We run a crop-scouting service for greenhouse growers and build our own field equipment.
We need a self-driving, wheeled greenhouse crop monitoring robot, so that staff no longer walk every aisle to inspect, log and spot-treat plants.

1. Volume is five robots a year. This is a middle-priced product, and wear parts must be standard ones.
2. It may be at most 700 mm wide, 700 mm long and 1,100 mm high, and weigh at most 55 kg empty. It must turn round within a 900 mm circle.
3. It drives on concrete and damp soil at 0.4 m/s or more on the level. With full load it climbs, stops and parks on 10 degree ramps, where it may go slower. Fixed parts clear the ground by 60 mm.
4. Payload is 10 kg of liquid and supplies, with at least 4 litres of liquid. It doses at 1.2 l/min or more at 3 bar. Filling must not need tools.
5. It runs for two hours at a mean 120 W and suits our 24 V chargers. One person changes the batteries without lifting the body off.
6. It carries our stock depth camera: a bar 280 mm wide, on 12 V and USB, whose own tilting foot has four M3 threads on 54 x 32 mm. The lenses sit 750 to 950 mm above ground and look 80 degrees to either side while the robot stands still.
7. It detects obstacles over 120 degrees ahead, less than 400 mm above ground.
8. It logs air temperature, humidity and solar radiation, undisturbed by its own heat.
9. It works at 5 to 40 °C in near-saturated air, under dripping water and fertiliser. No cable may show outside.
10. A stop control within reach from behind ends all driven motion and dosing. The robot halts within 0.2 m.
11. The maker is a general engineering shop with machining, sheet metal, welding, plastics forming, printing, woodwork and electronics. Its suppliers cover castings, mouldings, gears, rubber, springs and coatings.

## Design

**What the aisle and ramp demand**

I take 48.5 kg empty and 58.5 kg with the 10 kg payload. On 10 degrees the weight pulls back with 58.5 x 9.81 x sin 10 = 100 N. On a 125 mm wheel radius that is 6.2 N m at each of two driven wheels. Soil with an assumed rolling coefficient of 0.1 adds 3.6 N m. For bearings and shafts, one wheel carries half the robot, 287 N, with 143 N of sideways scrub.

**1. Turning on the spot without tipping**

Two driven wheels steer by their speed difference, and casters carry the rest. Four fixed wheels would drag their tyres sideways in every turn.

The axle lies 87 mm ahead of the body's centre, with two casters behind. With the mass centre an estimated 91 mm behind the axle, the tipping line from wheel to trailing caster passes 180 mm from it. A single central caster would leave 133 mm. Each caster sweeps a radius of 98 mm, so a pitch of 208 mm keeps them about 12 mm apart.

The batteries sit well behind the axle. The tank's middle is only 27 mm behind it, so emptying the tank changes the balance little.

**2. Driving and holding on a ramp**

Each wheel has a 24 V, 100 W motor on a 60:1 worm box. That gives 0.32 x 60 x 0.55 = 10.6 N m, rated at 10, against the 9.8 needed on a soft ramp. At 50 rpm the tyre runs at 0.65 m/s; the controller limits it to 0.5.

At this efficiency the worm does not lock itself. A spring-applied brake of 0.15 N m on the motor holds 9 N m at the wheel, against 6.2.

The tyres are bought pneumatic ones, 250 x 84 mm, for soft ground.

**3. Keeping wheel load out of the gearbox**

A wheel straight on the gearbox would hang 159 mm from its face and load it with 46 N m from the upright load alone. Instead, a 17 mm C45 shaft runs in two 6203 bearings in an aluminium housing, and a jaw coupling (17 N m rated, 34 peak) brings the torque.

- The outer bearing sees about 1.8 kN, from the upright and sideways loads over 22 mm of bearing spacing. Its static rating is above 4 kN.
- The shaft's weakest section, at the hub's key seat, sees about 79 MPa of bending, or 90 MPa with the peak torque of 22 N m. Doubled for the key seat's notch, the bending comes to about 160 MPa; C45 bears over 200 in fatigue.
- Gearbox plate, bracket leg and two gussets, all of 4 mm steel, form a box that keeps gearbox and shaft in line.

**4. A frame that bolts together square**

The frame is welded from 25 x 25 x 1.5 steel tube. With all 58.5 kg midway between the axle and the trailing casters' ground contact, each rail sees 287 x 0.322 / 4 = 23.1 N m. Even with its sleeve holes counted as empty that is about 53 MPa, or 160 at three times the load, against a yield of 235. Solid sleeves at the bolts stop the tube from crushing. They are drilled after welding, in one jig, so weld distortion does not spoil the floor's hole pattern.

Aluminium decks on slotted profile stand above. The profile's core takes an M6 thread directly, and its slots hold cable ties.

**5. A shell for five robots a year**

Injection tools would never pay back, and a laminate needs hand lay-up for every piece. The skirt, cone, dome and hood are vacuum-formed from white ASA, 3 mm thick. The cone's side leans 5.3 degrees and the fairings' outer faces 3, so they leave their raised tools. Screws of skirt, cone and dome pull on flanged steel sleeves, not on plastic.

Water is led away by shape:
- the cone has an upstand 12 mm high inside the dome;
- the top deck is a closed roof with one bush;
- the neck rises 15 mm above the head's floor, which has drains.

**6. Looking sideways and ahead**

Turning the whole robot for each view would disturb the map, so the head pans. A servo drives a hollow neck through two 48-tooth gears, in two 6805 bearings. Gears cut to drawing would be wear parts that no dealer stocks, so both are stock ones of module 1, bored and faced to suit. A 9 mm ring between the neck's gear and the lower bearing keeps the head from lifting. Swinging the head needs about 0.02 kg m² x 5 rad/s² = 0.1 N m, and the camera's overhang on a ramp 0.09; the drive is rated at 1 N m. The camera tilts in its own foot: its 0.42 kg about 10 mm off the axis needs 0.04 N m, against 0.15 rated.

A level laser scanner looks through a 16 mm slit, 361 mm above ground. From the scanner's place near the front wall the slit opens about 200 degrees, of which about 170 lie clear between the encoder leads that rise on either side.

**7. Dosing, filling and climate readings**

A 5 litre tank feeds a strainer, diaphragm pump, solenoid valve and fixed nozzle. A hand-opened hatch gives access to the filler cap. The nozzle looks out of a window beside it, so the hatch can stay shut while dosing.

The air probe stands outside on the back panel. The fan draws fresh air past it before that air reaches the warm electronics. The radiation cell looks up through the hood.

**8. Power, leads and stopping**

Two 12 V, 18 Ah sealed lead-acid batteries hold 432 Wh, against 240 for two hours. The stop button drops the drive contactor and cuts the supply of the brakes, which then close, and of pump, valve, pan servo and camera; the computer and the guarded fan stay on.

Motor and encoder leads rise through separate bushes in the floor. The head's leads pass through the neck's 18 mm bore and twist freely. Dosing hoses are 4 x 7 mm.

**Making**

- Steel: tube sawn and welded; plates laser-cut, bent where needed; powder-coated with seats masked.
- Aluminium: decks, trays and brackets laser-cut; housings, neck, shell posts and mast posts turned; uprights and bay posts sawn and tapped.
- Shafts and hubs: turned C45, with ground bearing seats on the shafts and broached keyways in the hubs.
- Frames, covers and blocks with awkward curves: printed in PA12, which needs no tool.
- Bought: gearmotors, couplings, pan gears, wheels, casters, batteries, sensors, electrics but for the controller board, and dosing parts but for the nozzle.

**Assembly and service**

1. Weld, drill and coat the frame; lay on the floor with its trays and posts.
2. Build each drive on its bracket and bolt it up with four screws, which pass through frame and floor; add the other frame bolts.
3. Add lower uprights, casters, wheels, pump and strainer.
4. Lower the skirt; fit scanner and tank.
5. Fit the wired deck, then the top deck with the pan joint.
6. Lower the cone; add dome, head, nozzle and switch panel. The hood comes down 6 mm behind its place, then goes forward and home, so that its lead cover passes the camera.
7. Put in the batteries and close their cover.

For a battery change, eight cover screws and two thumb screws come out, and the leads come off their M5 terminals. Each 5.6 kg battery is lifted 98 mm by its strap and drawn out through a 240 x 210 mm opening.

**Check against the brief**

| Need | Verdict |
|---|---|
| Volume, price | Processes suit five a year; the price has still to be worked out |
| Standard wear parts | Met for tyres, bearings, seals, batteries and the two pan gears, which are stock ones bored and faced to suit |
| Size | Met: 628 x 617 x 978 mm, within 700 x 700 x 1,100 |
| Turning circle | Met: about 810 mm of 900, at a caster pointing outward |
| Mass | 48.5 kg estimated from the model's parts, without the rollers, locker and low range sensors still lacking; to be weighed |
| Speed | Met on concrete: 0.5 m/s on the level, against 0.4; damp soil should take 3.6 of the 10 N m, to be tested |
| 10 degree ramp | Torque and brakes suffice, but on a soft ramp the rated torque leaves only about 1 kg for the parts still lacking. If they weigh more, the gearboxes need a higher ratio, for which the speed has room; grip and stability to be tested |
| Ground clearance | Met: 75 mm under the drive brackets, against 60 |
| Payload | Drives and tank bay are sized for 10 kg, but only 5 litres can be stowed: missed for the other 5 kg, which has no locker. One must be added behind the axle; its room has to be worked out, and a longer shell may widen the turning circle |
| Dosing | Pump and tip rated 1.5 l/min at 3 bar; to be tested |
| Filling without tools | Met: hatch and screw cap open by hand |
| Two hours, 24 V | 432 Wh nominal; run time to be tested. The charging socket has three poles and a 7.5 A fuse; the buyer must tell us whether the chargers suit it and lead-acid batteries |
| Battery change | Met, with the body in place |
| Camera | Met: lenses at 868 mm, within 750 to 950; pan 90 degrees each way, against 80 |
| Obstacle view | Met for things that reach 361 mm, over about 170 degrees; missed for lower ones, which pass under the scanner's beam. Range sensors low round the skirt's front must watch 120 degrees from the ground up to the beam; their number and their sight of wet soil have to be tested |
| Climate readings | To be tested beside a reference |
| Heat, damp, drips | To be tested |
| No outside cables | Met but for the scanner's slit, through which the leads beside the scanner show; they must be rerouted or screened, clear of its view. Under the hood, a low printed cover hides the camera's leads, which would else show for 9 mm between its foot and the head's panel |
| Stop | Button in reach from behind, 635 mm up on the back panel. About 0.08 m from 0.5 m/s on the level, with 0.06 s delay and 2.5 m/s² from the brakes, and 0.07 m from 0.2 m/s down a 10 degree ramp; to be tested. From 0.5 m/s there it could take 0.26 m, over the 0.2 allowed, so the controller must slow the robot ahead of each ramp |

The weak spot is forward tipping. With the mass centre 298 mm high, the balance is lost at atan(91/298) = 17 degrees, and the casters lift at 3 m/s² of braking. Brakes and worm drag together can exceed that, so an emergency stop may lift the casters for a moment. From 0.5 m/s down a 10 degree ramp it could tip the robot over. The controller therefore allows only 0.2 m/s on slopes above 3 degrees. A short body that turns in the aisle brings this risk with it, so sprung anti-tip rollers ahead of the wheels must catch the robot within the 7 degrees of balance that such a ramp leaves. Their travel has to be worked out, since they may lift the tyres at a ramp's foot. The model that follows still lacks these rollers, the locker, the low range sensors and a hidden run for the leads beside the scanner, and it can't be released without them all.

design.py (build123d, millimetres) builds the pieces and their assembly, and ends with product, the parts list, where each made piece names the folder of its shop programs. Its other words: bodies: what moves as one, the first standing still; joins: how the copies of a body hold; joints: a tree, each at 0 in the pose drawn; holds_by: the pair that keeps a setting, or hand, or load; stops: copies that meet at the end of a range; couples: gears, screws, belts and cables; rolls: how it runs on the floor; cables: drawn only; order: each copy with the way it comes from, and how far; show: about six seconds of the product at work; along: threaded on before the wire is fixed; carries: the load of its use; yearly: how many are made in a year; spec: the ratings, loads, sizes and flows of such a product; drives: what moves each axis; tools: tool points with their payload. Part 1 of 3:

FILE: design.py
"""Greenhouse crop monitoring robot: two driven wheels and two casters under a white shell, with a depth camera in a panning head.

The front is -y and the axle lies along x. Azimuths count from the front toward +x, the robot's left.
"""

import functools
import math

from build123d import *


def sin(angle):
    return math.sin(math.radians(angle))


def cos(angle):
    return math.cos(math.radians(angle))


def tan(angle):
    return math.tan(math.radians(angle))


def around(radius, azimuths):
    return [(radius * sin(a), -radius * cos(a)) for a in azimuths]


def bolt_circle(diameter, start=0, count=4):
    return around(diameter / 2, [start + k * 360 / count for k in range(count)])


def grid(across, along, centre=(0, 0)):
    return list(dict.fromkeys((centre[0] + i * across / 2, centre[1] + j * along / 2) for j in (-1, 1) for i in (-1, 1)))


SIDES = (-1, 1)  # right, left
ON_BASE = (Align.CENTER, Align.CENTER, Align.MIN)
CLEAR = {3: 3.4, 4: 4.5, 5: 5.5, 6: 6.6, 8: 9}  # clearance holes, ISO 273 medium
SINK = {3: 6.8, 4: 9, 5: 11.2, 6: 13.5}  # countersinks for ISO 10642
CLINCH_HOLE = {3: 4.2, 4: 5.4, 5: 6.4, 6: 8.7}
INSERT = {3: (4, 4), 4: (5, 6)}  # heat-set inserts: hole, length
LIMITER = {4: (7, 12, 0.6), 5: (8, 15, 1)}  # flanged compression limiters, which keep a screw's pull off the plastic: body, flange, its thickness
LIMITER_HOLE = {4: 7.5, 5: 8.5}  # in the shells, which move with the heat
lead_in, glue_gap = 0.5, 0.05
plate_t, sheet_t = 3, 2

wall, seam = 3, 1  # the cone and the dome hang by their tops, a seam clear of what is below
hem_z, ledge_z, spigot_z, shoulder_z, dome_top_z = 136, 302, 317, 692, 804
collar_r, collar_h, collar_draft, collar_edge = 270, 66, 5, 8
spigot_r, spigot_cove, skirt_opening_r = 252.5, 3.5, 228  # the spigot centres the cone
apron_hem_r, apron_hem_y = 304, -16
apron_top_r, apron_top_y, apron_top_z, apron_dip, apron_edge = 284, -6, 269, 4, 6
fairing_x, fairing_y, fairing_z, skirt_blend = 309, -78, 134, 4
fairing_r, fairing_edge, fairing_length, fairing_draft, fairing_lean, fairing_toe = 146, 52, 150, 7, 3, 3
cone_bottom_r, cone_top_r, shoulder_edge = 259, 223, 12
upstand_r, upstand_z, upstand_cove, cone_opening_r = 179, 704, 3.5, 148  # an upstand inside the dome keeps the run-off out of the cone
cone_screws = bolt_circle(320, 45)
slit_z, slit_h, slit_w = 361, 16, 378
dome_arc_r, dome_arc_x, dome_arc_z, dome_blend = 129, 60, 682, 25
dome_opening_d, dome_screws = 62, bolt_circle(160, 60, 3)
drip_collar_d, drip_collar_h, drip_collar_play = 72, 2.5, 1  # round the neck, under the head
run_out = 20  # the formed sheet runs on below each trim line

# Hatch, and the nozzle's window beside it
hatch_azimuth, hatch_z, hatch_w, hatch_h, hatch_corner = 18.5, 451, 143, 70, 3
door_w, door_gap, hatch_range = 80, 0.7, 192
knuckle_d, lug_h, lug_pitch, hinge_pin_d, hinge_pin_l = 6, 8, 29, 2, 60
hinge_lift = 1.5  # the pin lies above the wall, so that the open door rests on the cone well clear of its knuckles
frame_border, door_stop, mullion_w, door_lip = 10, 4, 12, 4  # a finger lifts the door by its lip
magnet_d, magnet_h = 5, 2
well_depth, well_t = 15, 2  # the window's black well keeps spray out of the shell
nozzle_azimuth, nozzle_d, nozzle_l, tip_d, tip_l = 28, 16, 34, 9, 8
nozzle_seat_r, nozzle_thread, nozzle_bore = 220, 10, 4
tip_thread_l, tip_seat_l, strainer_d, strainer_l, tip_orifice = 8, 10, 7, 6, 1.8  # hollow cone of 80 degrees, 1.5 l/min at 3 bar
valve_port_l, o_ring_cord, o_ring_gap = 12, 2, 1.6  # O-ring 4 x 2 under the nozzle's stem
nozzle_thread_l = plate_t + valve_port_l - o_ring_gap
barb_d, barb_l, hose_d = 5, 12, 7  # hoses 4 x 7
filler_azimuth, filler_tilt, filler_r, filler_z = 10, 25, 137, 407  # the filler neck rises from the tank to just behind the door
filler_d, filler_bore, filler_l, filler_thread, filler_thread_l, filler_cap_d, filler_boss_d = 34, 28, 96, 32, 12, 38, 42

# Head
head_z, head_floor_t, head_front_y = 808, 5, -120
hood_half_w, hood_h, hood_crown_r, hood_shoulder_r, hood_draft = 153, 170, 190, 105, 3
hood_visor = 30  # straight part; the back is the same arch turned about the upright
hood_y = head_front_y + hood_visor
hood_rim_w, hood_rim_crown_r, hood_rim_drop, hood_rim_edge = 6.5, 230, 5, 2.5  # the rim is wider at the crown
rim_joint = 0.3  # between the hood's trimmed edge and its rim, filled with adhesive
head_drains, head_drain_d = grid(200, 0, (0, -30)), 6  # behind the panel, over the dome's slope
panel_y, panel_t, panel_tab_w, panel_tab_pitch, panel_notch = -59, 3, 24, 180, 10
hood_screw_azimuths, hood_screw_z, hood_block_w, hood_block_h = (130, 180, 230), 12, 20, 14
light_cell_y, light_cell_z, light_cell_d, light_cell_h, diffuser_d, diffuser_h = 46, 141, 18, 17, 8, 9  # level in the hood's crown
diffuser_hole_d, cell_holder_w, cell_holder_t, cell_holder_h = 8.4, 24, 4, 24
bar_w, bar_back_w, bar_depth, bar_top, bar_bottom, bar_chin = 280, 236, 56, 27, -7, -15  # heights from the tilt axis
tilt_y, tilt_z, tilt_range, pan_range = -94, 858, 27, 90
lens_z, lens_d, lens_xs, projector_d, projector_x, bezel_d = 10, 16, (-12.5, 12.5), 20, -62.5, 25
grille_xs, grille_slot = range(46, 106, 6), (2, 3)  # microphone slots under the bar: width, depth
chin_gap_w, chin_gap_h = 80, 3  # between the two grilles
foot_w, foot_depth, foot_h, foot_roof, stalk_w, stalk_d, trunnion_d = 74, 52, 15, 7, 22, 14, 6
foot_screws = grid(54, 32)
lead_cover_h, lead_cover_gap = 14.5, 0.3  # over the camera's leads, between its foot and the head panel

# Wheels: pneumatic tyres 4.10/3.50-4 on pressed steel rims
axle_y, tyre_r, tyre_w, wheel_x = -87, 125, 84, 228
axle_z = tyre_r
rim_r, rim_flange_r, rim_w, rim_disc_t = 51, 60, 64, 4
rim_offset = 20  # the disc lies inboard, so that the wheel leaves its hub after 24 and drops out of the fairing
tread_blocks, tread_groove, tread_depth = 48, 3, 3

# Frame of square tube 25 x 25 x 1.5, floor and trays
tube, tube_wall, tube_corner, frame_z = 25, 1.5, 3, 190
rail_x, rail_front_y, caster_x, caster_y = 160, -185, 104, 200
rail_back_y = caster_y + tube / 2
bracket_pitch, bracket_bolt_xs = 80, (98, 122)
cross_ys = (axle_y - bracket_pitch / 2, axle_y + bracket_pitch / 2, 105)
rail_bolt_ys, sleeve_d, sleeve_bore, weld_chamfer = (-165, cross_ys[0], 120), 16, 7, 1.5  # the sleeves are drilled after welding
floor_z, floor_r, wheel_gap = frame_z + tube, 255, 10
floor_top = floor_z + plate_t
pad_w, pad_l, pad_t, pad_corner = 100, 75, 8, 12
# Two casters, low enough to swing under the hem and far enough apart to miss each other
caster_plate, caster_holes, caster_r, caster_w, caster_trail, caster_race_d, caster_race_h = (95, 70, 3), grid(75, 45), 62.5, 40, 35, 62, 10
casters, caster_beam_z = grid(2 * caster_x, 0, (0, caster_y)), frame_z - tube
caster_top = caster_beam_z - pad_t
battery_l, battery_w, battery_h, battery_y = 181, 77, 167, 126  # 12 V 18 Ah sealed lead-acid
terminal_x, terminal_y, terminal_z = 78, 25, 163
strap_w, strap_t, strap_loop_l, strap_loop_h = 20, 0.7, 110, 18
bay_w = 2 * battery_w
tank_y, tank_l, tank_h, tank_wall, tank_edge, tank_bar_y = -60, 184, battery_h, 2.5, 12, -66  # with its fittings it passes the battery opening
tank_outlet_at, level_probe_at, overflow_at = (70, 62), (0, 62), (-40, 62)
tank_boss_h, level_probe_l, level_head_h, overflow_rise, drain_y, drain_rise, drain_recess_d = 5, 165, 18, 18, 35, 8, 26
bulkhead_thread, bulkhead_l, bulkhead_flange_t, big_barb_d, big_barb_l, big_hose_d = 16, 16, 4, 11, 18, 14  # hoses 10 x 14
spout_at, drain_cock_at, drain_bend_x = (-122, 25), (-198, 66), -150
foam_size, bay_play = (60, 20, 6), 4  # foam pads, squeezed by a third, take up the batteries' scatter
tray_lip, tray_tab_w, mat_t, hold_down_w, hold_down_t = 32, 24, 3, 30, 5
profile_w, profile_core, profile_slot, profile_thread_l = 20, 5, 6, 22  # slotted profile 20 x 20, slot 6
bay_post_pitch = battery_l + 2 * bay_play + profile_w
tray_top = floor_top + sheet_t
bay_z = tray_top + mat_t
bays = ((tank_y, tank_l, tank_bar_y), (battery_y, bay_w, battery_y))  # middle, length, and the line of the hold-down bar
hold_down_z = bay_z + battery_h + bay_play
post_d, shell_posts = 16, around(237, (30, 110, 145, 215, 250, 330))
bush_d, bush_bore, bush_flange_d = 25, 22, 29
motor_bushes, encoder_bushes = grid(190, 0, (0, -172)), grid(170, 0, (0, -205))
floor_bushes = motor_bushes + encoder_bushes
pump_at, pump_holes = (124, 60), grid(36, 50)
line_strainer_at, line_strainer_holes, bowl_d, bowl_l, bowl_thread, bowl_thread_l = (194, 78), grid(0, 46), 28, 60, 24, 10  # the bowl hangs under the floor
scanner_y, scanner_d, scanner_h, scanner_beam, scanner_holes = -200, 76, 41, 31, grid(44, 16)
bridge_w, bridge_l, bridge_foot, bridge_holes = 84, 34, 22, grid(114, 16)

# Wheel drive; lengths run along the axle from the centre line
gearbox_x, gearbox_w, gearbox_pilot_d, gearbox_bolt_circle, worm_offset = 38, 62, 55, 65, 30
gearbox_holes = bolt_circle(gearbox_bolt_circle)
motor_d, motor_end, brake_d, brake_end, encoder_d, encoder_end = 60, 165, 56, 187, 44, 201
freewheel_drop, freewheel_end = 20, 104
bracket_t, bracket_r, bracket_span, bracket_l, bracket_drop, bracket_corner = 4, 4, 75, 120, 50, 25
gusset_y, gusset_drop, gusset_relief = 54, 14, 6
guard_l, guard_drop, guard_top, guard_screws = 55, 40, 2, grid(30, 0, (0, -6))
bracket_x = gearbox_x + gearbox_w / 2
coupling_x, coupling_l, coupling_hub_l, coupling_d, coupling_bore = 72, 66, 25, 40, 14
key_w, key_l, key_seat, key_rise = 5, 20, 3, 2.3  # DIN 6885 A
bearing_bore, bearing_d, bearing_w, bearing_gap = 17, 40, 12, 10  # 6203
housing_x = bracket_x + bracket_span
housing_d, housing_l, housing_flange_d, housing_flange_t, housing_pilot_d, housing_lip_d, housing_lip = 60, 38, 92, 8, 44, 33, 2
housing_holes, cap_holes = bolt_circle(76, 45), bolt_circle(50, 45)
cap_t, cap_spigot, cap_thread_l = 8, 1.8, 10  # 0.2 of end float
seal_bore, seal_d, seal_w = 28, 38, 7  # DIN 3760
inner_seal_d, inner_seal_w = 35, 5  # in the housing's pilot; its lip runs on the shaft's ground seat
bearing_xs = (housing_x + housing_lip, housing_x + housing_lip + bearing_w + bearing_gap)
hub_x = bearing_xs[1] + bearing_w
hub_l, hub_nose_d, hub_flange_d, hub_flange_t, hub_spigot_d, wheel_holes = 29, 24, 86, 12, 40, bolt_circle(70, 45)
hub_face = wheel_x - rim_offset - rim_disc_t / 2 - hub_x
hub_washer_d, hub_washer_t = 28, 4  # sunk in the hub's spigot
shaft_x, shaft_seat_d = coupling_x + coupling_l - coupling_hub_l, bearing_bore + 0.01  # 17 k6
shaft_end, shaft_collar_d, shaft_thread, shaft_thread_l = hub_x + hub_l - hub_washer_t - 1, 22, 6, 18
shaft_l = shaft_end - shaft_x
key_xs = (coupling_x + coupling_hub_l / 2, shaft_x + coupling_hub_l / 2, (hub_x + shaft_end) / 2)

# Decks on 20 x 20 slotted profile, and what they carry
deck_z, deck_r, top_deck_r = 530, 224, 170
deck_top, top_deck_z = deck_z + plate_t, upstand_z - wall - plate_t
deck_seal_w, deck_seal_h, deck_seal_squeeze = 18, 10, 2.6
lower_uprights = [(s * rail_x, y) for y in rail_bolt_ys[1:] for s in SIDES]
upper_uprights = grid(224, 168)
thumb_head_d, thumb_head_h, thumb_screw_l = 24, 5, 16  # DIN 653 M6
deck_bushes, top_deck_bush = grid(200, 70, (0, 15)), (-100, -20)
computer_at, computer_size, computer_holes = (0, -64), (150, 116, 45), grid(100, 100)  # VESA 100
driver_at, driver_size, driver_holes = (-152, 0), (70, 84, 26), grid(58, 72)
converter_at, converter_size, converter_holes = (152, 0), (64, 64, 32), grid(0, 78)
contactor_at, contactor_size, contactor_holes = (-75, 140), (44, 44, 52), grid(0, 58)
fuse_box_at, fuse_box_size, fuse_box_holes = (75, 146), (50, 60, 30), grid(0, 74)
main_fuse_at, main_fuse_size, main_fuse_holes = (-108, 142), (28, 62, 22), grid(0, 76)  # hangs under the deck, just inside the battery cover
charge_fuse_at, charge_fuse_size, charge_fuse_holes = (0, 162), (56, 20, 18), grid(70, 0)
computer_fuse_at = (160, -58)  # in a holder like the charge fuse's
battery_guard_at, battery_guard_size, battery_guard_holes = (160, 72), (40, 30, 24), grid(54, 0)
imu_at, imu_size, imu_holes = (0, 122), (30, 24, 12), grid(44, 0)
fan_at, fan_size, fan_holes, fan_opening_d = (-28, -164), (80, 80, 25), grid(71.5, 71.5), 76
unit_flange_t = 3
nozzle_bracket_r, valve_w, valve_l, valve_holes = 4, 26, 30, grid(18, 18)
nozzle_bracket_w, nozzle_bracket_flange, nozzle_bracket_holes = 40, 30, grid(22, 0, (0, 18))
board_at, board_w, board_l, board_t, board_holes, standoff_l = (0, 50), 150, 100, 1.6, grid(140, 90), 12
board_z = deck_z + standoff_l
board_plugs = {  # from the board's centre; no two housings are alike, but for the two on the sensor bus
    "supply": (58, 41), "stop": (44, 41), "pump": (26, 41), "valve": (11, 41), "contactor": (-1, 41), "servo": (-14, 41), "camera": (-27, 41), "fan": (-38, 41),
    "charger": (-48, 41), "battery": (-58, 41),
    "right drive": (-53, -42), "driver": (-35, -42), "light": (-22, -42), "imu": (-8, -42), "probe": (8, -42), "level": (26, -42), "left drive": (48, -42)}
board_usb = (-68, -12)

# Switch panel and battery cover, screwed to the cone's back
pod_z, pod_w, pod_h, pod_corner, pod_face_y = 614, 180, 92, 10, 203
pod_laps, cover_laps = (32, 10, 20), (40, 10, 30)  # over the opening: at the sides, below, above
stop_at, isolator_at, socket_at, probe_at = (0, 21), (-56, 21), (56, 21), (0, -24)
pedestal_w, pedestal_h, pedestal_bore, eave_reach = 48, 37, 38, 10  # the stop button stands out beyond all else on the panel
panel_hole_d, probe_hole_d, probe_l = 22.3, 12.4, 45
vent_x, vent_z, vent_size, vent_pitch, louvre_reach, louvre_t = 50, -21, (60, 7), 11, 8, 2
filter_size = (68, 36, 5)
# A battery passes the opening with 29 to spare at each end and 42 above
bay_opening_z, bay_opening_w, bay_opening_h, opening_corner = 421, 240, 210, 8
gasket_w, gasket_t, gasket_land, cover_gap, cover_boss_d = 6, 3, 1, 2, 10  # bosses at the screws stop the covers with the foam squeezed by a third
cover_block_w, cover_block_t, cover_block_r, cover_washer_t = 16, 10, 235, 0.8
pod_screws = grid(56, 64, (180, pod_z)) + grid(20, 0, (180, 673))  # azimuth, height
cover_screws = grid(70, 104, (180, 394)) + [(180 + azimuth, 550) for azimuth in (-35, -12, 12, 35)]

# Pan joint
neck_plate_t, neck_plate_r, neck_plate_hole_d = 5, 90, 34
neck_plate_z = dome_top_z - wall - neck_plate_t
mast_d, mast_posts = 12, bolt_circle(156, 0, 3)
neck_d, neck_bearing_d, neck_bearing_w, spacer_l, spacer_bore = 25, 37, 7, 16, 33  # 6805
neck_housing_d, neck_housing_flange_d, neck_housing_flange_t, neck_housing_lip, neck_housing_holes = 46, 62, 8, 2, bolt_circle(52, 45)
neck_stack = 2 * neck_bearing_w + spacer_l
neck_l, neck_bore, neck_shoulder_d, neck_flange_d, neck_flange_t, neck_pilot_d, neck_pilot_h = 71, 18, 28, 56, 6, 24, 20  # the pilot is a standpipe in the head
neck_holes, neck_flat, neck_flat_l = bolt_circle(44, 45), 0.8, 8
gear_module, gear_teeth, gear_w, gear_backlash, gear_z = 1, 48, 8, 0.1, 739
gear_hub_d, gear_hub_h, gear_set_screw_z = 36, 18, 13
servo_y, servo_size, servo_shaft_x, servo_holes, servo_tab_z, servo_tab_t = 47, (40, 20, 38), -10, grid(48, 10), 10, 2.5
horn_d, horn_h, horn_pilot_d, horn_holes = 24, 7, 8, bolt_circle(16)
servo_z = gear_z + gear_w + horn_h
servo_mount_size, servo_mount_holes, servo_mount_ear_t = (60, 28), grid(76, 0), 6


def cone_r(z):
    return cone_bottom_r + (cone_top_r - cone_bottom_r) * (z - ledge_z) / (shoulder_z - ledge_z)


def hatch_point(x, z):
    """A point of the cone's outside, in the hatch's coordinates."""
    return Vector(x, -math.sqrt(cone_r(hatch_z + z) ** 2 - x**2), z)


def cone_place(azimuth, z):
    """On the cone's outside; z points outward."""
    return Rot(0, 0, azimuth) * Pos(0, -cone_r(z), z) * Rot(90 - cone_slope, 0, 0)


hinge_x = -hatch_w / 2 + door_gap + knuckle_d / 2
door_edge_x = -hatch_w / 2 + door_w
hinge_plane = Plane(hatch_point(hinge_x, 0) * (1 + hinge_lift / cone_r(hatch_z)), z_dir=hatch_point(hinge_x, hatch_h / 2) - hatch_point(hinge_x, -hatch_h / 2))
cone_slope = math.degrees(math.atan((cone_bottom_r - cone_top_r) / (shoulder_z - ledge_z)))
magnet_place = Pos(hatch_point(door_edge_x - door_lip - mullion_w / 2, 0)) * Rot(90 - cone_slope, 0, 0) * Pos(0, 0, -wall)  # z points outward


# Sketches and features that several pieces share


def half_section(corners, inset=0):
    """Half the section of a round shell, from its corners (r, z, edge radius), drawn in by inset."""
    with BuildSketch() as section:
        Polygon(*[(r, z) for r, z, _ in corners], *[(-r, z) for r, z, _ in reversed(corners)], align=None)
        for r, z, radius in corners:
            if radius:
                fillet([v for v in section.vertices() if math.hypot(abs(v.X) - r, v.Y - z) < 1e-6], radius)
        if inset:
            offset(amount=-inset)
        split(bisect_by=Plane.YZ)
    return Plane.XZ * section.sketch


def stepped(outside, inside=None, edge=lead_in):
    """Half the section of a turned piece. outside, inside: (diameter, from z, to z), upward. Its outer corners are chamfered."""
    points = [(d / 2, z) for d, *zs in outside for z in zs]
    points += [(d / 2, z) for d, *zs in reversed(inside) for z in reversed(zs)] if inside else [(0, points[-1][1]), (0, points[0][1])]
    turns = zip(points[-1:] + points[:-1], points, points[1:] + points[:1])
    corners = [b for a, b, c in turns if b[0] and (b[0] - a[0]) * (c[1] - b[1]) > (b[1] - a[1]) * (c[0] - b[0])]
    with BuildSketch() as section:
        Polygon(*points, align=None)
        if edge:
            chamfer([v for v in section.vertices() if any(math.hypot(v.X - r, v.Y - z) < 1e-6 for r, z in corners)], edge)
    return Plane.XZ * section.sketch


def bent_section(line, thickness, radius):
    """The edge view of a sheet with square bends, about its middle line (x, z)."""
    ways = [(Vector(b) - Vector(a)).normalized() for a, b in zip(line, line[1:])]
    lefts = [Vector(-w.Y, w.X) * thickness / 2 for w in ways]
    steps = [lefts[0], *(a + b for a, b in zip(lefts, lefts[1:])), lefts[-1]]
    with BuildSketch() as section:
        Polygon(*[Vector(p) - s for p, s in zip(line, steps)], *[Vector(p) + s for p, s in zip(line[::-1], steps[::-1])], align=None)
        for corner, step, before, after in zip(line[1:], steps[1:], ways, ways[1:]):
            inner = step * before.cross(after).Z
            fillet(section.vertices().sort_by_distance(Vector(corner) + inner)[0], radius)
            fillet(section.vertices().sort_by_distance(Vector(corner) - inner)[0], radius + thickness)
    return Plane.XZ * section.sketch


def holes(places, diameter, low, high, plane=Plane.XY):
    """Drills the open part, square to the plane."""
    with Locations(plane.offset(low)), Locations(*places):
        Cylinder(diameter / 2, high - low, align=ON_BASE, mode=Mode.SUBTRACT)


def tapped(places, size, depth, plane):
    """Blind threads below the plane: the major diameter to the depth, then the tap drill's further depth and point."""
    core = size - PITCH[size]
    bottom = -depth - 3 * PITCH[size]
    holes(places, size, -depth, 0, plane)
    holes(places, core, bottom, 0, plane)
    with Locations(plane.offset(bottom - core / 2 / tan(59))), Locations(*places):
        Cone(0, core / 2, core / 2 / tan(59), align=ON_BASE, mode=Mode.SUBTRACT)


def countersunk(places, size, depth, plane):
    with Locations(plane), Locations(*places):
        CounterSinkHole(CLEAR[size] / 2, SINK[size] / 2, depth, 90)


def shifted(places, by):
    return [(x + by[0], y + by[1]) for x, y in places]


PITCH = {3: 0.5, 4: 0.7, 5: 0.8, 6: 1, 8: 1.25, 10: 1.5, 12: 1.75, 16: 2, 22: 1.5, 24: 1.5, 32: 1.5}
ALONG_X = Plane(origin=(0, 0, 0), x_dir=(0, 1, 0), z_dir=(1, 0, 0))


# Shells. Each body is the outside, drawn in by inset; drawn in by the wall it is the forming tool


@functools.cache
def skirt_body(inset):
    low = hem_z - run_out - inset
    reach = (apron_top_z - low) / (apron_top_z - hem_z)
    with BuildPart() as apron:
        with BuildSketch(Plane.XY.offset(low)), Locations((0, apron_top_y + (apron_hem_y - apron_top_y) * reach)):
            Circle(apron_top_r + (apron_hem_r - apron_top_r) * reach - inset)
        with BuildSketch(Plane(Pos(0, apron_top_y, apron_top_z - inset) * Rot(apron_dip, 0, 0))):
            Circle(apron_top_r - inset + inset * (apron_hem_r - apron_top_r) / (apron_top_z - hem_z))
        loft(ruled=True)
        fillet(apron.faces().filter_by(GeomType.PLANE).sort_by(Axis.Z)[-1].edges(), apron_edge - inset)
    with BuildPart() as fairing:
        revolve(half_section([(fairing_r + fairing_length * tan(fairing_draft), -fairing_length, 0), (fairing_r, 0, fairing_edge)], inset), Axis.Z)
    with BuildPart() as body:
        collar_foot = (collar_r + collar_h * tan(collar_draft), ledge_z - collar_h, 0)
        revolve(half_section([collar_foot, (collar_r, ledge_z, collar_edge), (spigot_r, ledge_z, spigot_cove), (spigot_r - 1.5, spigot_z, 6)], inset), Axis.Z)
        add(apron.part)
        fillet(body.edges(Select.NEW).filter_by(GeomType.CIRCLE, reverse=True).filter_by(lambda e: e.length > collar_h), skirt_blend + inset)
        for side in SIDES:
            with Locations(Pos(side * fairing_x, fairing_y, fairing_z) * Rot(0, 0, -side * fairing_toe) * Rot(0, side * (90 - fairing_lean), 0) * Rot(0, 0, 90 - side * 90)):
                add(fairing.part)
        split(bisect_by=Plane.XY.offset(hem_z - inset))
        walls = [f for f in body.faces() if f.bounding_box().max.Z > hem_z + 1]
        cheeks = [f for f in walls if (box := f.bounding_box()).min.X * box.max.X > 0 and box.min.Z < hem_z + 1]
        rest = [e for f in walls if f not in cheeks for e in f.edges()]
        fillet([e for f in cheeks for e in f.edges() if e in rest], skirt_blend + inset)
    return body.part


def make_skirt():
    with BuildPart() as skirt:
        add(skirt_body(0))
        add(skirt_body(wall), mode=Mode.SUBTRACT)
        holes([(0, 0)], 2 * skirt_opening_r, ledge_z, spigot_z + 1)
        holes(shell_posts, LIMITER_HOLE[5], ledge_z, spigot_z + 1)
    return skirt.part


@functools.cache
def cone_body(inset):
    low = ledge_z - run_out - 2 * inset
    with BuildPart() as body:
        upstand = [(upstand_r, shoulder_z, upstand_cove), (upstand_r - 1, upstand_z, 7)]
        revolve(half_section([(cone_r(low), low, 0), (cone_top_r, shoulder_z, shoulder_edge), *upstand], inset), Axis.Z)
    return body.part


def make_cone():
    with BuildPart() as cone:
        add(cone_body(0))
        add(cone_body(wall), mode=Mode.SUBTRACT)
        split(bisect_by=Plane.XY.offset(ledge_z + seam))
        holes([(0, 0)], 2 * cone_opening_r, top_deck_z, upstand_z + 1)
        holes(cone_screws, LIMITER_HOLE[5], top_deck_z, upstand_z + 1)
        for screw in pod_screws + cover_screws:
            holes([(0, 0)], CLEAR[4], -2 * wall, wall, Plane(cone_place(*screw)))
        with BuildSketch(Plane.XZ), Locations((0, slit_z)):
            SlotOverall(slit_w, slit_h)
        extrude(amount=cone_bottom_r, mode=Mode.SUBTRACT)
        with BuildSketch(Plane.XZ.rotated((0, 0, hatch_azimuth))), Locations((0, hatch_z)):
            RectangleRounded(hatch_w, hatch_h, hatch_corner)
        extrude(amount=cone_bottom_r, mode=Mode.SUBTRACT)
        with BuildSketch(Plane.XZ):
            with Locations((0, pod_z)):
                RectangleRounded(pod_w, pod_h, opening_corner)
            with Locations((0, bay_opening_z)):
                RectangleRounded(bay_opening_w, bay_opening_h, opening_corner)
        extrude(amount=-cone_bottom_r, mode=Mode.SUBTRACT)
    return cone.part


@functools.cache
def dome_body(inset):
    with BuildPart() as body:
        with BuildSketch(Plane.XZ) as section:
            with Locations((0, dome_arc_z)):
                SlotCenterToCenter(2 * dome_arc_x, 2 * (dome_arc_r - inset))
            with Locations((0, shoulder_z - inset)):
                Rectangle(cone_top_r, dome_top_z - shoulder_z, align=Align.MIN, mode=Mode.INTERSECT)
            fillet(section.vertices().group_by(Axis.Y)[-1].sort_by(Axis.X)[-1], dome_blend - inset)
        revolve(axis=Axis.Z)
    return body.part


def make_dome():
    with BuildPart() as dome:
        add(dome_body(0))
        add(dome_body(wall), mode=Mode.SUBTRACT)
        split(bisect_by=Plane.XY.offset(shoulder_z + seam))
        holes([(0, 0)], dome_opening_d, neck_plate_z, dome_top_z + 1)
        holes(dome_screws, LIMITER_HOLE[4], neck_plate_z, dome_top_z + 1)
    return dome.part


def make_drip_collar():
    """Bonded in the dome's opening; what creeps in under the head runs round it."""
    with BuildPart() as collar:
        outside = [(dome_opening_d - 0.3, -drip_collar_h, 0), (drip_collar_d, 0, drip_collar_h)]
        revolve(stepped(outside, [(neck_flange_d + 2 * drip_collar_play, -drip_collar_h, drip_collar_h)], 0.3), Axis.Z)
    return collar.part


def hood_arch(inset, crown_r=hood_crown_r, height=hood_h):
    """Half the hood's outline from the front, drawn in by inset."""
    with BuildSketch() as arch:
        with Locations((0, height - crown_r)):
            Circle(crown_r - inset)
        side = [(hood_half_w - inset - z * tan(hood_draft), z) for z in (-inset, height)]
        Polygon((0, -inset), *side, (0, height), align=None, mode=Mode.INTERSECT)
        fillet([v for v in arch.vertices() if v.X > 1 and v.Y > 1], hood_shoulder_r - inset)
    return arch.sketch


@functools.cache
def hood_body(inset, visor=hood_visor):
    arch = Plane.XZ * hood_arch(inset)
    with BuildPart() as body:
        extrude(arch, visor, dir=(0, -1, 0))
        mirror(about=Plane.YZ)
        revolve(arch, Axis.Z, 180)
    return body.part


def hood_screw_place(azimuth):
    """On the hood's outside; z points outward."""
    return Rot(0, 0, azimuth) * Pos(0, -hood_half_w + hood_screw_z * tan(hood_draft), hood_screw_z) * Rot(90 - hood_draft, 0, 0)


def make_hood():
    with BuildPart() as hood:
        add(hood_body(0, hood_visor - panel_t - rim_joint))
        add(hood_body(wall, hood_visor + 1), mode=Mode.SUBTRACT)
        for azimuth in hood_screw_azimuths:
            countersunk([(0, 0)], 3, 2 * wall, Plane(hood_screw_place(azimuth)))
        holes([(0, light_cell_y)], diffuser_hole_d, light_cell_z, hood_h)
    return hood.part


head_floor_r = hood_half_w - wall - head_floor_t * tan(hood_draft) - 0.1


def make_hood_rim():
    opening = hood_arch(hood_rim_w, hood_rim_crown_r, hood_h - hood_rim_drop)
    with BuildPart() as rim:
        for inset, z in ((wall + glue_gap, 0), (0, panel_t)):
            with BuildSketch(Plane.XY.offset(z)):
                add(hood_arch(inset))
                add(opening, mode=Mode.SUBTRACT)
                with Locations((0, head_floor_t * bool(inset))):
                    Rectangle(hood_half_w, hood_h, align=Align.MIN, mode=Mode.INTERSECT)
                mirror(about=Plane.YZ)
            extrude(amount=panel_t, dir=(0, 0, 1))
        fillet([e for e in rim.edges().group_by(Axis.Z)[-1] if e.center().Y > 1], hood_rim_edge)
        Box(2 * head_floor_r + 0.4, 2 * head_floor_t, 4 * panel_t, mode=Mode.SUBTRACT)
    return rim.part


def make_head_floor():
    with BuildPart() as floor:
        with BuildSketch():
            with BuildLine():
                Polyline((-head_floor_r, hood_y), (-head_floor_r, head_front_y), (head_floor_r, head_front_y), (head_floor_r, hood_y))
                ThreePointArc((head_floor_r, hood_y), (0, hood_y + head_floor_r), (-head_floor_r, hood_y))
            make_face()
            Circle(neck_pilot_d / 2 + 0.15, mode=Mode.SUBTRACT)
            with Locations(*grid(panel_tab_pitch, 0, (0, panel_y + panel_t / 2))):
                Rectangle(panel_tab_w + 0.6, panel_t + 0.6, mode=Mode.SUBTRACT)
        extrude(amount=head_floor_t)
        holes(neck_holes, LIMITER[4][0], 0, head_floor_t)
        holes(head_drains, head_drain_d, 0, head_floor_t)
        countersunk([(x, -y - tilt_y) for x, y in foot_screws], 3, head_floor_t, Plane(Rot(180, 0, 0)))
    return floor.part


def make_head_panel():
    """The arch of the hood's inside at the panel's back, with two tabs and a notch for the camera's lead."""
    with BuildPart() as room:
        add(hood_body(wall + 0.05))
        split(bisect_by=Plane.XY.offset(head_floor_t))
        split(bisect_by=Plane.XZ.offset(hood_y - panel_y - panel_t), keep=Keep.BOTTOM)
    rim = Wire(room.faces().sort_by(Axis.Y)[0].edges().sort_by(Axis.Z)[1:])
    with BuildPart() as panel:
        with BuildSketch():
            with BuildLine():
                arch = Spline(*[(p.X, p.Z) for p in (rim @ (k / 32) for k in range(33))])
                Line(arch @ 1, arch @ 0)
            make_face()
            with Locations(*grid(panel_tab_pitch, 0, (0, head_floor_t))):
                Rectangle(panel_tab_w, 2 * (head_floor_t - 1))
            with Locations((0, head_floor_t)):
                SlotOverall(2.4 * panel_notch, panel_notch, rotation=90, mode=Mode.SUBTRACT)
        extrude(amount=panel_t, dir=(0, 0, 1))
    return panel.part


def make_lead_cover():
    """Bonded to the head panel's front, it straddles the camera's leads as far as the foot, whose back leans by 1."""
    reach = tilt_y + foot_depth / 2 + lead_cover_gap - panel_y
    with BuildPart() as cover:
        with BuildSketch(ALONG_X):
            Polygon((0, 0), (0, lead_cover_h), (reach - lead_cover_h / foot_h, lead_cover_h), (reach, 0), align=None)
        extrude(amount=panel_notch / 2 + wall, both=True)
        Box(panel_notch, -4 * reach, 2 * (lead_cover_h - wall), mode=Mode.SUBTRACT)
    return cover.part


def make_hood_block():
    with BuildPart() as block:
        with Locations((0, -hood_half_w, head_floor_t)):
            Box(hood_block_w, hood_block_w, hood_block_h, align=(Align.CENTER, Align.MIN, Align.MIN))
        with Locations(Rot(0, 0, 180)):
            add(hood_body(wall + 0.05), mode=Mode.INTERSECT)
        holes([(0, 0)], INSERT[3][0], -wall - 2 * INSERT[3][1], 0, Plane(hood_screw_place(0)))
    return block.part


def make_cell_holder():
    """A level shelf on the head panel's back."""
    back = panel_y + panel_t - hood_y - light_cell_y
    with BuildPart() as holder:
        with BuildSketch():
            Circle(cell_holder_w / 2)
            Rectangle(cell_holder_w, -back, align=(Align.CENTER, Align.MAX))
        extrude(amount=-cell_holder_t)
        with Locations((0, back)):
            Box(cell_holder_w, wall, cell_holder_h, align=(Align.CENTER, Align.MIN, Align.MAX))
        holes([(0, 0)], CLEAR[8], -cell_holder_t, 0)
    return holder.part


def cone_layer(outer, inner, z):
    """The layer between two depths under the cone's outside, about the height z."""
    with BuildPart() as layer:
        with BuildSketch(Plane.YZ):
            Polygon(*[(cone_r(z + h) - depth / cos(cone_slope), h) for depth, h in ((outer, -bay_opening_h), (outer, bay_opening_h), (inner, bay_opening_h), (inner, -bay_opening_h))][::-1], align=None)
        revolve(axis=Axis.Z)
    return layer.part


lug_zs = (-lug_pitch, 0, lug_pitch)


def make_hatch_door():
    with BuildPart() as door:
        with BuildSketch(Plane.XZ), Locations((hinge_x, 0)):
            Rectangle(door_edge_x - hinge_x, hatch_h - 2 * door_gap, align=(Align.MIN, Align.CENTER))
        extrude(amount=cone_bottom_r)
        add(cone_layer(0, wall - 0.1, hatch_z), mode=Mode.INTERSECT)
        with Locations(hinge_plane):
            Cylinder(knuckle_d / 2, hatch_h - lug_h)
        for z in lug_zs:
            low, high = -hatch_h if z < 0 else z - lug_h / 2 - 0.3, hatch_h if z > 0 else z + lug_h / 2 + 0.3
            holes([(0, 0)], knuckle_d + 2 + 2 * hinge_lift, low, high, hinge_plane)
        holes([(0, 0)], hinge_pin_d + 0.4, -hatch_h, hatch_h, hinge_plane)
        holes([(0, 0)], magnet_d + 0.3, -1, magnet_h + 0.05, Plane(magnet_place))
    return door.part


def window_block(border, outer, inner):
    """The nozzle's window with a border, between two depths under the cone's outside."""
    with BuildPart() as block:
        with BuildSketch(Plane.XZ), Locations((door_edge_x - door_lip - border, 0)):
            Rectangle(hatch_w - door_w + door_lip + 2 * border, hatch_h + 2 * border, align=(Align.MIN, Align.CENTER))
        extrude(amount=cone_bottom_r)
        add(cone_layer(outer, inner, hatch_z), mode=Mode.INTERSECT)
    return block.part


def make_hatch_frame():
    """Bonded behind the opening: the door's stop, the mullion for the catch, the hinge's three lugs, and the window's well."""
    with BuildPart() as frame:
        with BuildSketch(Plane.XZ):
            RectangleRounded(hatch_w + 2 * frame_border, hatch_h + 2 * frame_border, frame_border)
            with Locations((hinge_x + knuckle_d, 0)):
                Rectangle(door_edge_x - door_lip - mullion_w - hinge_x - knuckle_d, hatch_h - 2 * door_stop, align=(Align.MIN, Align.CENTER), mode=Mode.SUBTRACT)
        extrude(amount=cone_bottom_r)
        add(cone_layer(wall + 0.02, 2 * wall + 1, hatch_z), mode=Mode.INTERSECT)
        add(window_block(well_t, 2 * wall, well_depth))
        add(window_block(0, 0, well_depth - well_t), mode=Mode.SUBTRACT)
        holes([(0, 0)], nozzle_d + 3, nozzle_seat_r, cone_bottom_r, Plane.XZ.rotated((0, 0, nozzle_azimuth - hatch_azimuth)))
        with Locations(hinge_plane):
            Cylinder(hinge_lift + wall + door_gap, hatch_h + 2, mode=Mode.SUBTRACT)  # room for the door's heel
        for z in lug_zs:
            with BuildSketch(Plane(hinge_plane.from_local_coords((0, 0, z)), x_dir=hinge_plane.z_dir.cross(Vector(1, 0, 0)), z_dir=hinge_plane.z_dir)):
                Circle(knuckle_d / 2)
                Rectangle(2 * wall + hinge_lift, knuckle_d - 1, align=(Align.MIN, Align.CENTER))
            extrude(amount=lug_h / 2, both=True)
        holes([(0, 0)], hinge_pin_d + 0.3, -hinge_pin_l / 2, hatch_h / 2, hinge_plane)
        holes([(0, 0)], magnet_d + 0.3, -magnet_h - 0.05, 1, Plane(magnet_place))
    return frame.part


pod_face = Plane(origin=(0, pod_face_y, 0), x_dir=(1, 0, 0), z_dir=(0, 1, 0))  # its y points down


def pod_place(at):
    return pod_face.location * Pos(at[0], -at[1])


def cover_skin(width, height, z, laps, screws):
    """Laps an opening in the cone's back, about the height z, and stands on a boss at each screw."""
    side, below, above = laps
    places = [Pos(0, 0, -z) * cone_place(*screw) for screw in screws]
    with BuildPart() as skin:
        with BuildSketch(Plane.XZ), Locations((0, (above - below) / 2)):
            RectangleRounded(width + 2 * side, height + below + above, pod_corner)
        extrude(amount=-2 * cone_bottom_r)
        with Locations(Rot(0, 0, 90)):
            add(cone_layer(-wall - cover_gap, -cover_gap, z), mode=Mode.INTERSECT)
        with Locations(*places):
            Cylinder(cover_boss_d / 2, cover_gap + 1, align=ON_BASE)
        for place in places:
            holes([(0, 0)], CLEAR[4] + 0.5, -wall, 2 * wall, Plane(place))
    return skin.part


def make_battery_cover():
    return cover_skin(bay_opening_w, bay_opening_h, bay_opening_z, cover_laps, cover_screws)


def make_cover_block():
    """Bonded inside the cone behind each cover screw."""
    with BuildPart() as block:
        with BuildSketch():
            RectangleRounded(cover_block_w, cover_block_w, 2)
        extrude(amount=-cover_block_t)
        with Locations((0, 0, -cover_block_r)):
            Cylinder(cover_block_r, 2 * cover_block_w, rotation=(90, 0, 0), mode=Mode.INTERSECT)
        holes([(0, 0)], INSERT[4][0], -cover_block_t, 0)
    return block.part


def make_switch_panel():
    """A well under an eave, with a pedestal for the stop button and louvres over the air's way in; taken off, it opens on the fuses and the board."""
    brow_z = pod_h / 2 - 2
    brow_r = cone_r(pod_z + brow_z) + cover_gap + 1
    vents = [(side * vent_x, vent_z + k * vent_pitch) for side in SIDES for k in (-1, 0, 1)]
    with BuildPart() as eave:
        with BuildSketch(Plane.YZ):
            Polygon((brow_r, brow_z), (brow_r + eave_reach, brow_z - 2), (brow_r + eave_reach, brow_z), (brow_r, brow_z + 7), align=None)
        revolve(axis=Axis.Z)
        Box(pod_w + 2 * pod_corner, cone_bottom_r, 2 * pod_h, align=(Align.CENTER, Align.MIN, Align.CENTER), mode=Mode.INTERSECT)
    with BuildPart() as pod:
        with BuildSketch(pod_face.offset(-wall)):
            RectangleRounded(pod_w - 1, pod_h - 1, pod_corner)
        extrude(amount=cone_top_r - pod_face_y + 2 * pod_corner)
        with Locations(Rot(0, 0, 180)):
            add(cone_layer(-cover_gap - 1, cone_bottom_r / 2, pod_z), mode=Mode.INTERSECT)
        add(cover_skin(pod_w, pod_h, pod_z, pod_laps, pod_screws))
        with BuildSketch(pod_face):
            RectangleRounded(pod_w - 2 * wall, pod_h - 2 * wall, pod_corner - wall)
        extrude(amount=cone_bottom_r, mode=Mode.SUBTRACT)
        add(eave.part)
        with BuildSketch(pod_face), Locations((stop_at[0], -stop_at[1])):
            RectangleRounded(pedestal_w, pedestal_w, pod_corner)
        extrude(amount=pedestal_h)
        holes([(stop_at[0], -stop_at[1])], pedestal_bore, -wall, pedestal_h - wall, pod_face)
        holes([(x, -z) for x, z in (stop_at, isolator_at, socket_at)], panel_hole_d, -wall, pedestal_h, pod_face)
        holes([(probe_at[0], -probe_at[1])], probe_hole_d, -wall, 0, pod_face)
        with BuildSketch(pod_face), Locations(*[(x, -z) for x, z in vents]):
            Rectangle(*vent_size)
        extrude(amount=-wall, mode=Mode.SUBTRACT)
        for x, z in vents:
            with BuildSketch(ALONG_X.offset(x)), Locations((pod_face_y, z + vent_size[1] / 2)):
                Polygon((0, 0), (louvre_reach, -louvre_reach), (louvre_reach, louvre_t - louvre_reach), (0, louvre_t), align=None)
            extrude(amount=vent_size[0] / 2 + 1, both=True)
    return pod.part


# Frame, floor and decks


def square_tube(length, hole_places):
    with BuildPart() as bar:
        with BuildSketch(ALONG_X):
            RectangleRounded(tube, tube, tube_corner)
            RectangleRounded(tube - 2 * tube_wall, tube - 2 * tube_wall, tube_corner - tube_wall, mode=Mode.SUBTRACT)
        extrude(amount=length / 2, both=True)
        for x in hole_places:
            holes([(x, 0)], sleeve_d + 0.1, -tube, tube)
    return bar.part


rail_l, rail_y, cross_l, caster_beam_l = rail_back_y - rail_front_y, (rail_back_y + rail_front_y) / 2, 2 * rail_x - tube, 2 * rail_x + tube
rail_holes = [y - rail_y for y in rail_bolt_ys]
cross_holes = [side * x for side in SIDES for x in bracket_bolt_xs]
bracket_bolts = [(side * x, y) for side in SIDES for y in cross_ys[:2] for x in bracket_bolt_xs]
sleeves = [(x, y) for y in cross_ys for x in cross_holes]
rail_bolts = [(side * rail_x, y) for side in SIDES for y in rail_bolt_ys]
plain_bolts = [p for p in sleeves + rail_bolts if p not in bracket_bolts + lower_uprights]
bay_posts = [p for _, _, y in bays for p in grid(bay_post_pitch, 0, (0, y))]
pump_screws, main_fuse_screws = shifted(pump_holes, pump_at) + shifted(line_strainer_holes, line_strainer_at), shifted(main_fuse_holes, main_fuse_at)
bridge_screws = shifted(bridge_holes, (0, scanner_y))
flanged_units = ((driver_holes, driver_at), (converter_holes, converter_at), (contactor_holes, contactor_at), (fuse_box_holes, fuse_box_at), (imu_holes, imu_at),
                 (charge_fuse_holes, charge_fuse_at), (battery_guard_holes, battery_guard_at), (charge_fuse_holes, computer_fuse_at))
deck_unit_screws = [p for pattern, at in flanged_units for p in shifted(pattern, at)]
nozzle_place = Rot(0, 0, nozzle_azimuth) * Pos(0, -nozzle_seat_r, hatch_z)
nozzle_bracket_screws = [tuple((nozzle_place * Pos(p)).position)[:2] for p in nozzle_bracket_holes]


def make_side_rail():
    return square_tube(rail_l, rail_holes)


def make_cross_member():
    return square_tube(cross_l, cross_holes)


def make_caster_beam():
    """Welded under the rails' ends."""
    return square_tube(caster_beam_l, [])


def make_crush_sleeve():
    """Welded in solid at each bolt, in its chamfers, and ground flush. One jig then drills all to the floor's pattern; 2 off centre leaves 2.5 of wall."""
    with BuildPart() as sleeve:
        revolve(stepped([(sleeve_d, 0, tube)], edge=weld_chamfer), Axis.Z)
        holes([(0, 0)], sleeve_bore, 0, tube)
    return sleeve.part


def make_caster_pad():
    with BuildPart() as pad:
        with BuildSketch():
            RectangleRounded(pad_w, pad_l, pad_corner)
        extrude(amount=pad_t)
        holes(caster_holes, 8, 0, pad_t)
    return pad.part


def make_floor_plate():
    with BuildPart() as plate:
        with BuildSketch() as outline:
            Circle(floor_r)
            with Locations(*grid(2 * (wheel_x + tyre_w / 2 - wheel_gap), 0, (0, axle_y - tyre_r))):
                RectangleRounded(2 * tyre_w, 2 * (2 * tyre_r), 2 * wheel_gap, mode=Mode.SUBTRACT)
            fillet([v for v in outline.vertices() if abs(math.hypot(v.X, v.Y) - floor_r) < 1e-3 and abs(v.Y) > 1], 6)
        extrude(amount=plate_t)
        holes(lower_uprights + bay_posts, CLEAR[6], 0, plate_t)
        holes(shell_posts, CLEAR[5], 0, plate_t)
        holes(bracket_bolts + plain_bolts, CLINCH_HOLE[6], 0, plate_t)
        holes(pump_screws + bridge_screws, CLINCH_HOLE[4], 0, plate_t)
        holes(floor_bushes, bush_d, 0, plate_t)
        holes([spout_at, drain_cock_at], bulkhead_thread + 0.5, 0, plate_t)
        holes([line_strainer_at], bowl_d + 2, 0, plate_t)
    return plate.part


def make_deck():
    with BuildPart() as deck:
        Cylinder(deck_r, plate_t, align=ON_BASE)
        holes(lower_uprights + upper_uprights, CLEAR[6], 0, plate_t)
        holes(shifted(computer_holes, computer_at) + nozzle_bracket_screws, CLEAR[4], 0, plate_t)
        holes(deck_unit_screws + main_fuse_screws + shifted(fan_holes, fan_at), CLINCH_HOLE[4], 0, plate_t)
        holes(shifted(board_holes, board_at), CLINCH_HOLE[3], 0, plate_t)
        holes(deck_bushes, bush_d, 0, plate_t)
        holes([fan_at], fan_opening_d, 0, plate_t)
    return deck.part


def make_top_deck():
    """A roof over the electrics, shut but for the bush of the head's leads."""
    with BuildPart() as deck:
        Cylinder(top_deck_r, plate_t, align=ON_BASE)
        holes([top_deck_bush], bush_d, 0, plate_t)
        holes(upper_uprights, CLEAR[6], 0, plate_t)
        holes(mast_posts, CLEAR[5], 0, plate_t)
        holes(cone_screws, CLINCH_HOLE[5], 0, plate_t)
    return deck.part


# One side of the 20 x 20 slot 6 profile, from corner to corner
profile_side = [(profile_w / 2, -profile_w / 2), (profile_w / 2, -profile_slot / 2), (8.2, -profile_slot / 2), (8.2, -5.5), (6.8, -5.5), (4.4, -3.1)]
profile_side += [(x, -y) for x, y in reversed(profile_side[1:])]
profile_outline = [(x * cos(a) - y * sin(a), x * sin(a) + y * cos(a)) for a in range(0, 360, 90) for x, y in profile_side]
lower_upright_l, upper_upright_l = deck_z - floor_top, top_deck_z - deck_top


def upright(length):
    with BuildPart() as bar:
        with BuildSketch():
            Polygon(*profile_outline, align=None)
            Circle(profile_core / 2, mode=Mode.SUBTRACT)
        extrude(amount=length)
        holes([(0, 0)], 6, 0, profile_thread_l)
        holes([(0, 0)], 6, length - profile_thread_l, length)
    return bar.part


def make_lower_upright():
    return upright(lower_upright_l)


def make_upper_upright():
    return upright(upper_upright_l)


bay_post_l = hold_down_z - tray_top


def make_bay_post():
    return upright(bay_post_l)


def make_hold_down_bar():
    with BuildPart() as bar:
        with BuildSketch():
            RectangleRounded(bay_post_pitch + profile_w, hold_down_w, 5)
        extrude(amount=hold_down_t)
        holes(grid(bay_post_pitch, 0), CLEAR[6], 0, hold_down_t)
    return bar.part


shell_post_l, mast_post_l, post_thread_l = spigot_z - wall - floor_top, neck_plate_z - top_deck_z - plate_t, 14


def post(diameter, length):
    with BuildPart() as bar:
        revolve(stepped([(diameter, 0, length)]), Axis.Z)
        tapped([(0, 0)], 5, post_thread_l, Plane.XY.offset(length))
        tapped([(0, 0)], 5, post_thread_l, -Plane.XY)
    return bar.part


def make_shell_post():
    return post(post_d, shell_post_l)


def make_mast_post():
    return post(mast_d, mast_post_l)


# Bent pieces, each from its middle line (x, z)


def hat_line(inside, height, foot):
    x, z = (inside + sheet_t) / 2, sheet_t / 2
    end = inside / 2 + sheet_t + foot
    return [(-end, z), (-x, z), (-x, height + z), (x, height + z), (x, z), (end, z)]


def tray_line(length):
    x = (length + sheet_t) / 2 + bay_play
    return [(-x, tray_lip), (-x, sheet_t / 2), (x, sheet_t / 2), (x, tray_lip)]


scanner_z = slit_z - scanner_beam
bridge_line = hat_line(bridge_w, scanner_z - floor_top - sheet_t, bridge_foot)
bracket_top = frame_z - axle_z - bracket_t / 2
bracket_line = [(0, bracket_top), (bracket_span - bracket_t / 2, bracket_top), (bracket_span - bracket_t / 2, -bracket_drop)]
nozzle_bracket_top = deck_z - hatch_z - plate_t / 2
nozzle_bracket_line = [(plate_t / 2, -nozzle_bracket_w / 2), (plate_t / 2, nozzle_bracket_top), (nozzle_bracket_flange, nozzle_bracket_top)]
guard_x, guard_z = gusset_y + sheet_t / 2, -guard_drop - sheet_t / 2
guard_line = [(-guard_x, guard_top), (-guard_x, guard_z), (guard_x, guard_z), (guard_x, guard_top)]


def bay_tray(middle, length, bar):
    """Its x runs along the robot; the posts stand on its two tabs."""
    with BuildPart() as tray:
        extrude(bent_section(tray_line(length), sheet_t, sheet_t), battery_l / 2, both=True)
        with BuildSketch(), Locations((bar - middle, 0)):
            RectangleRounded(tray_tab_w, bay_post_pitch + profile_w, 2)
        extrude(amount=sheet_t)
        holes(grid(0, bay_post_pitch, (bar - middle, 0)), CLEAR[6], 0, sheet_t)
    return tray.part


def bay_mat(length):
    with BuildPart() as mat:
        with BuildSketch():
            RectangleRounded(battery_l, length, 6)
        extrude(amount=mat_t)
    return mat.part


def make_tank_tray():
    return bay_tray(*bays[0])


def make_tray():
    return bay_tray(*bays[1])


def make_tank_mat():
    return bay_mat(tank_l)


def make_tray_mat():
    return bay_mat(bay_w)


def make_scanner_bridge():
    with BuildPart() as bridge:
        extrude(bent_section(bridge_line, sheet_t, sheet_t), bridge_l / 2, both=True)
        holes(bridge_holes, CLEAR[4], 0, sheet_t)
        holes(scanner_holes, CLEAR[3], 0, scanner_z)
    return bridge.part


def make_nozzle_bracket():
    """Hangs under the deck, and carries the valve with the nozzle."""
    with BuildPart() as bracket:
        extrude(bent_section(nozzle_bracket_line, plate_t, nozzle_bracket_r), nozzle_bracket_w / 2, both=True)
        holes([(0, 0)], nozzle_thread + 1, 0, plate_t, ALONG_X)
        holes(valve_holes[::3], CLEAR[3], 0, plate_t, ALONG_X)
        holes([(y, x) for x, y in nozzle_bracket_holes], CLINCH_HOLE[4], 0, deck_z - hatch_z)
    return bracket.part

def make_drive_bracket():
    """The bearing housing sits on its leg, through which a key reaches the gearbox's screws."""
    leg = ALONG_X.offset(bracket_span - bracket_t)
    with BuildPart() as bracket:
        extrude(bent_section(bracket_line, bracket_t, bracket_r), bracket_l / 2, both=True)
        fillet(bracket.edges().filter_by(Axis.X).group_by(Axis.Z)[0], bracket_corner)
        holes([(0, 0)], housing_pilot_d + 0.3, 0, bracket_t, leg)
        holes(housing_holes, CLINCH_HOLE[6], 0, bracket_t, leg)
        holes(gearbox_holes, 11, 0, bracket_t, leg)
        holes([(x - bracket_x, side * bracket_pitch / 2) for x in bracket_bolt_xs for side in SIDES], CLEAR[6], 0, frame_z)
    return bracket.part


gusset_l, gusset_h = bracket_span - 2 * bracket_t, bracket_top - bracket_t / 2


def make_gusset():
    """Two close the bracket to a box, which keeps wheel shaft and gearbox in line. Its origin is level with the axle."""
    with BuildPart() as gusset:
        with BuildSketch() as outline:
            with Locations((0, -gusset_drop)):
                Rectangle(gusset_l, gusset_drop + gusset_h, align=(Align.CENTER, Align.MIN))
            chamfer(outline.vertices().group_by(Axis.Y)[-1], gusset_relief)
        extrude(amount=bracket_t)
        holes(guard_screws, 4, 0, bracket_t)
    return gusset.part


def make_coupling_guard():
    with BuildPart() as guard:
        extrude(bent_section(guard_line, sheet_t, sheet_t), guard_l / 2, both=True)
        holes(guard_screws, CLEAR[4] + 0.5, -2 * guard_x, 2 * guard_x, ALONG_X)
    return guard.part


def make_gearbox_plate():
    """Welded under the bracket, on a mandrel through both pilot holes; its x points down."""
    with BuildPart() as plate:
        with BuildSketch() as outline:
            with Locations((bracket_drop, 0)):
                Rectangle(bracket_drop + gusset_h, bracket_l, align=(Align.MAX, Align.CENTER))
            fillet(outline.vertices().group_by(Axis.X)[-1], bracket_corner)
            Circle(gearbox_pilot_d / 2 + 0.15, mode=Mode.SUBTRACT)
            for turn in (0, 90):
                SlotCenterToCenter(gearbox_bolt_circle, CLEAR[6], rotation=turn, mode=Mode.SUBTRACT)  # the screws lie too near the pilot for closed holes
        extrude(amount=bracket_t)
    return plate.part


# Turned pieces of the wheel drive, along z


def make_bearing_housing():
    with BuildPart() as housing:
        outside = [(housing_pilot_d, -inner_seal_w, 0), (housing_flange_d, 0, housing_flange_t), (housing_d, housing_flange_t, housing_l)]
        inside = [(inner_seal_d, -inner_seal_w, 0), (housing_lip_d, 0, housing_lip), (bearing_d + 0.01, housing_lip, housing_l)]  # seats 40 H7, in which the outer rings slide
        revolve(stepped(outside, inside), Axis.Z)
        holes(housing_holes, CLEAR[6], 0, housing_flange_t)
        tapped(cap_holes, 4, cap_thread_l, Plane.XY.offset(housing_l))
    return housing.part


def make_bearing_cap():
    with BuildPart() as cap:
        outside = [(bearing_d - 0.06, -cap_spigot, 0), (housing_d, 0, cap_t)]
        revolve(stepped(outside, [(housing_lip_d, -cap_spigot, cap_t - seal_w), (seal_d, cap_t - seal_w, cap_t)]), Axis.Z)
        holes(cap_holes, CLEAR[4], 0, cap_t)
    return cap.part


def key_seat_at(z, diameter):
    with BuildSketch(ALONG_X.offset(diameter / 2 - key_seat)) as seat, Locations((0, z)):
        SlotOverall(key_l, key_w, rotation=90)
    return seat.sketch


shaft_steps = [0, coupling_hub_l + 1, bearing_xs[0] + bearing_w - shaft_x, bearing_xs[1] - shaft_x, shaft_l]
shaft_keys = [(key_xs[1] - shaft_x, coupling_bore), (key_xs[2] - shaft_x, bearing_bore)]


def make_wheel_shaft():
    diameters = (coupling_bore, shaft_seat_d, shaft_collar_d, shaft_seat_d)
    with BuildPart() as shaft:
        revolve(stepped(list(zip(diameters, shaft_steps, shaft_steps[1:])), edge=0), Axis.Z)
        rims = shaft.edges().filter_by(GeomType.CIRCLE)
        ends = [(0, coupling_bore), (shaft_steps[1], shaft_seat_d), (shaft_l, shaft_seat_d)]
        chamfer([e for e in rims if any(abs(e.arc_center.Z - z) + abs(2 * e.radius - d) < 1e-6 for z, d in ends)], 1)
        for z, diameter in shaft_keys:
            extrude(key_seat_at(z, diameter), key_w, mode=Mode.SUBTRACT)
        tapped([(0, 0)], shaft_thread, shaft_thread_l, Plane.XY.offset(shaft_l))
    return shaft.part


def make_wheel_hub():
    """Its nose clamps the outer bearing's inner ring, and the seal's lip runs behind the nose."""
    back = hub_face - hub_flange_t
    with BuildPart() as hub:
        outside = [(hub_nose_d, 0, 1.5), (seal_bore, 1.5, back), (hub_flange_d, back, hub_face), (hub_spigot_d, hub_face, hub_l)]
        revolve(stepped(outside, [(shaft_seat_d + 0.02, 0, hub_l - hub_washer_t), (hub_washer_d + 0.5, hub_l - hub_washer_t, hub_l)]), Axis.Z)
        Box(bearing_bore / 2 + key_rise, key_w, hub_l, align=(Align.MIN, Align.CENTER, Align.MIN), mode=Mode.SUBTRACT)
        holes(wheel_holes, 8, back, hub_face)
    return hub.part


# Pan joint, nozzle and board


def make_neck_plate():
    top = Plane.XY.offset(neck_plate_t)
    with BuildPart() as plate:
        Cylinder(neck_plate_r, neck_plate_t, align=ON_BASE)
        holes([(0, 0)], neck_plate_hole_d, 0, neck_plate_t)
        holes(dome_screws + shifted(servo_mount_holes, (0, servo_y)), 4, 0, neck_plate_t)
        countersunk(neck_housing_holes, 4, neck_plate_t, top)
        countersunk(mast_posts, 5, neck_plate_t, top)
    return plate.part


def make_neck_housing():
    bottom = -neck_stack - neck_housing_lip
    with BuildPart() as housing:
        outside = [(neck_housing_d, bottom, -neck_housing_flange_t), (neck_housing_flange_d, -neck_housing_flange_t, 0)]
        revolve(stepped(outside, [(spacer_bore, bottom, -neck_stack), (neck_bearing_d, -neck_stack, 0)]), Axis.Z)  # seats 37 H7
        holes(neck_housing_holes, 4, -neck_housing_flange_t, 0)
    return housing.part


def make_neck_spacer():
    with BuildPart() as spacer:
        revolve(stepped([(neck_bearing_d - 0.1, 0, spacer_l)], [(spacer_bore, 0, spacer_l)], 0.3), Axis.Z)
    return spacer.part


neck_seat, neck_flat_z = neck_plate_z - head_z, gear_z + gear_set_screw_z - head_z


def make_neck():
    """Hollow, for the head's leads and their plugs; it slides through both bearings, and its top stands well above the head's floor."""
    with BuildPart() as neck:
        outside = [(neck_d - 0.02, -neck_l, neck_seat), (neck_shoulder_d, neck_seat, -neck_flange_t), (neck_flange_d, -neck_flange_t, 0), (neck_pilot_d, 0, neck_pilot_h)]
        revolve(stepped(outside, [(neck_bore, -neck_l, neck_pilot_h)]), Axis.Z)
        holes(neck_holes, 4, -neck_flange_t, 0)
        with Locations((neck_d / 2, 0, neck_flat_z)):
            Box(2 * neck_flat, neck_d, neck_flat_l, mode=Mode.SUBTRACT)
    return neck.part


gear_tip_d = gear_module * (gear_teeth + 2)


def gear_outline():
    """Involute teeth of 20 degrees, one on +x."""
    pitch_r = gear_module * gear_teeth / 2
    base_r, root_r = pitch_r * cos(20), pitch_r - 1.25 * gear_module

    def flank(r, side, turn):
        pressure = math.acos(base_r / r)
        half = (math.pi * gear_module / 2 - gear_backlash) / (2 * pitch_r) + tan(20) - math.radians(20) - math.tan(pressure) + pressure
        return r * math.cos(turn + side * half), r * math.sin(turn + side * half)

    step, radii = 2 * math.pi / gear_teeth, (root_r, pitch_r, gear_tip_d / 2)
    with BuildSketch() as outline:
        with BuildLine():
            for k in range(gear_teeth):
                ThreePointArc(*[flank(r, -1, k * step) for r in radii])
                Line(flank(radii[2], -1, k * step), flank(radii[2], 1, k * step))
                ThreePointArc(*[flank(r, 1, k * step) for r in reversed(radii)])
                Line(flank(root_r, 1, k * step), flank(root_r, -1, (k + 1) * step))
        make_face()
    return outline.sketch
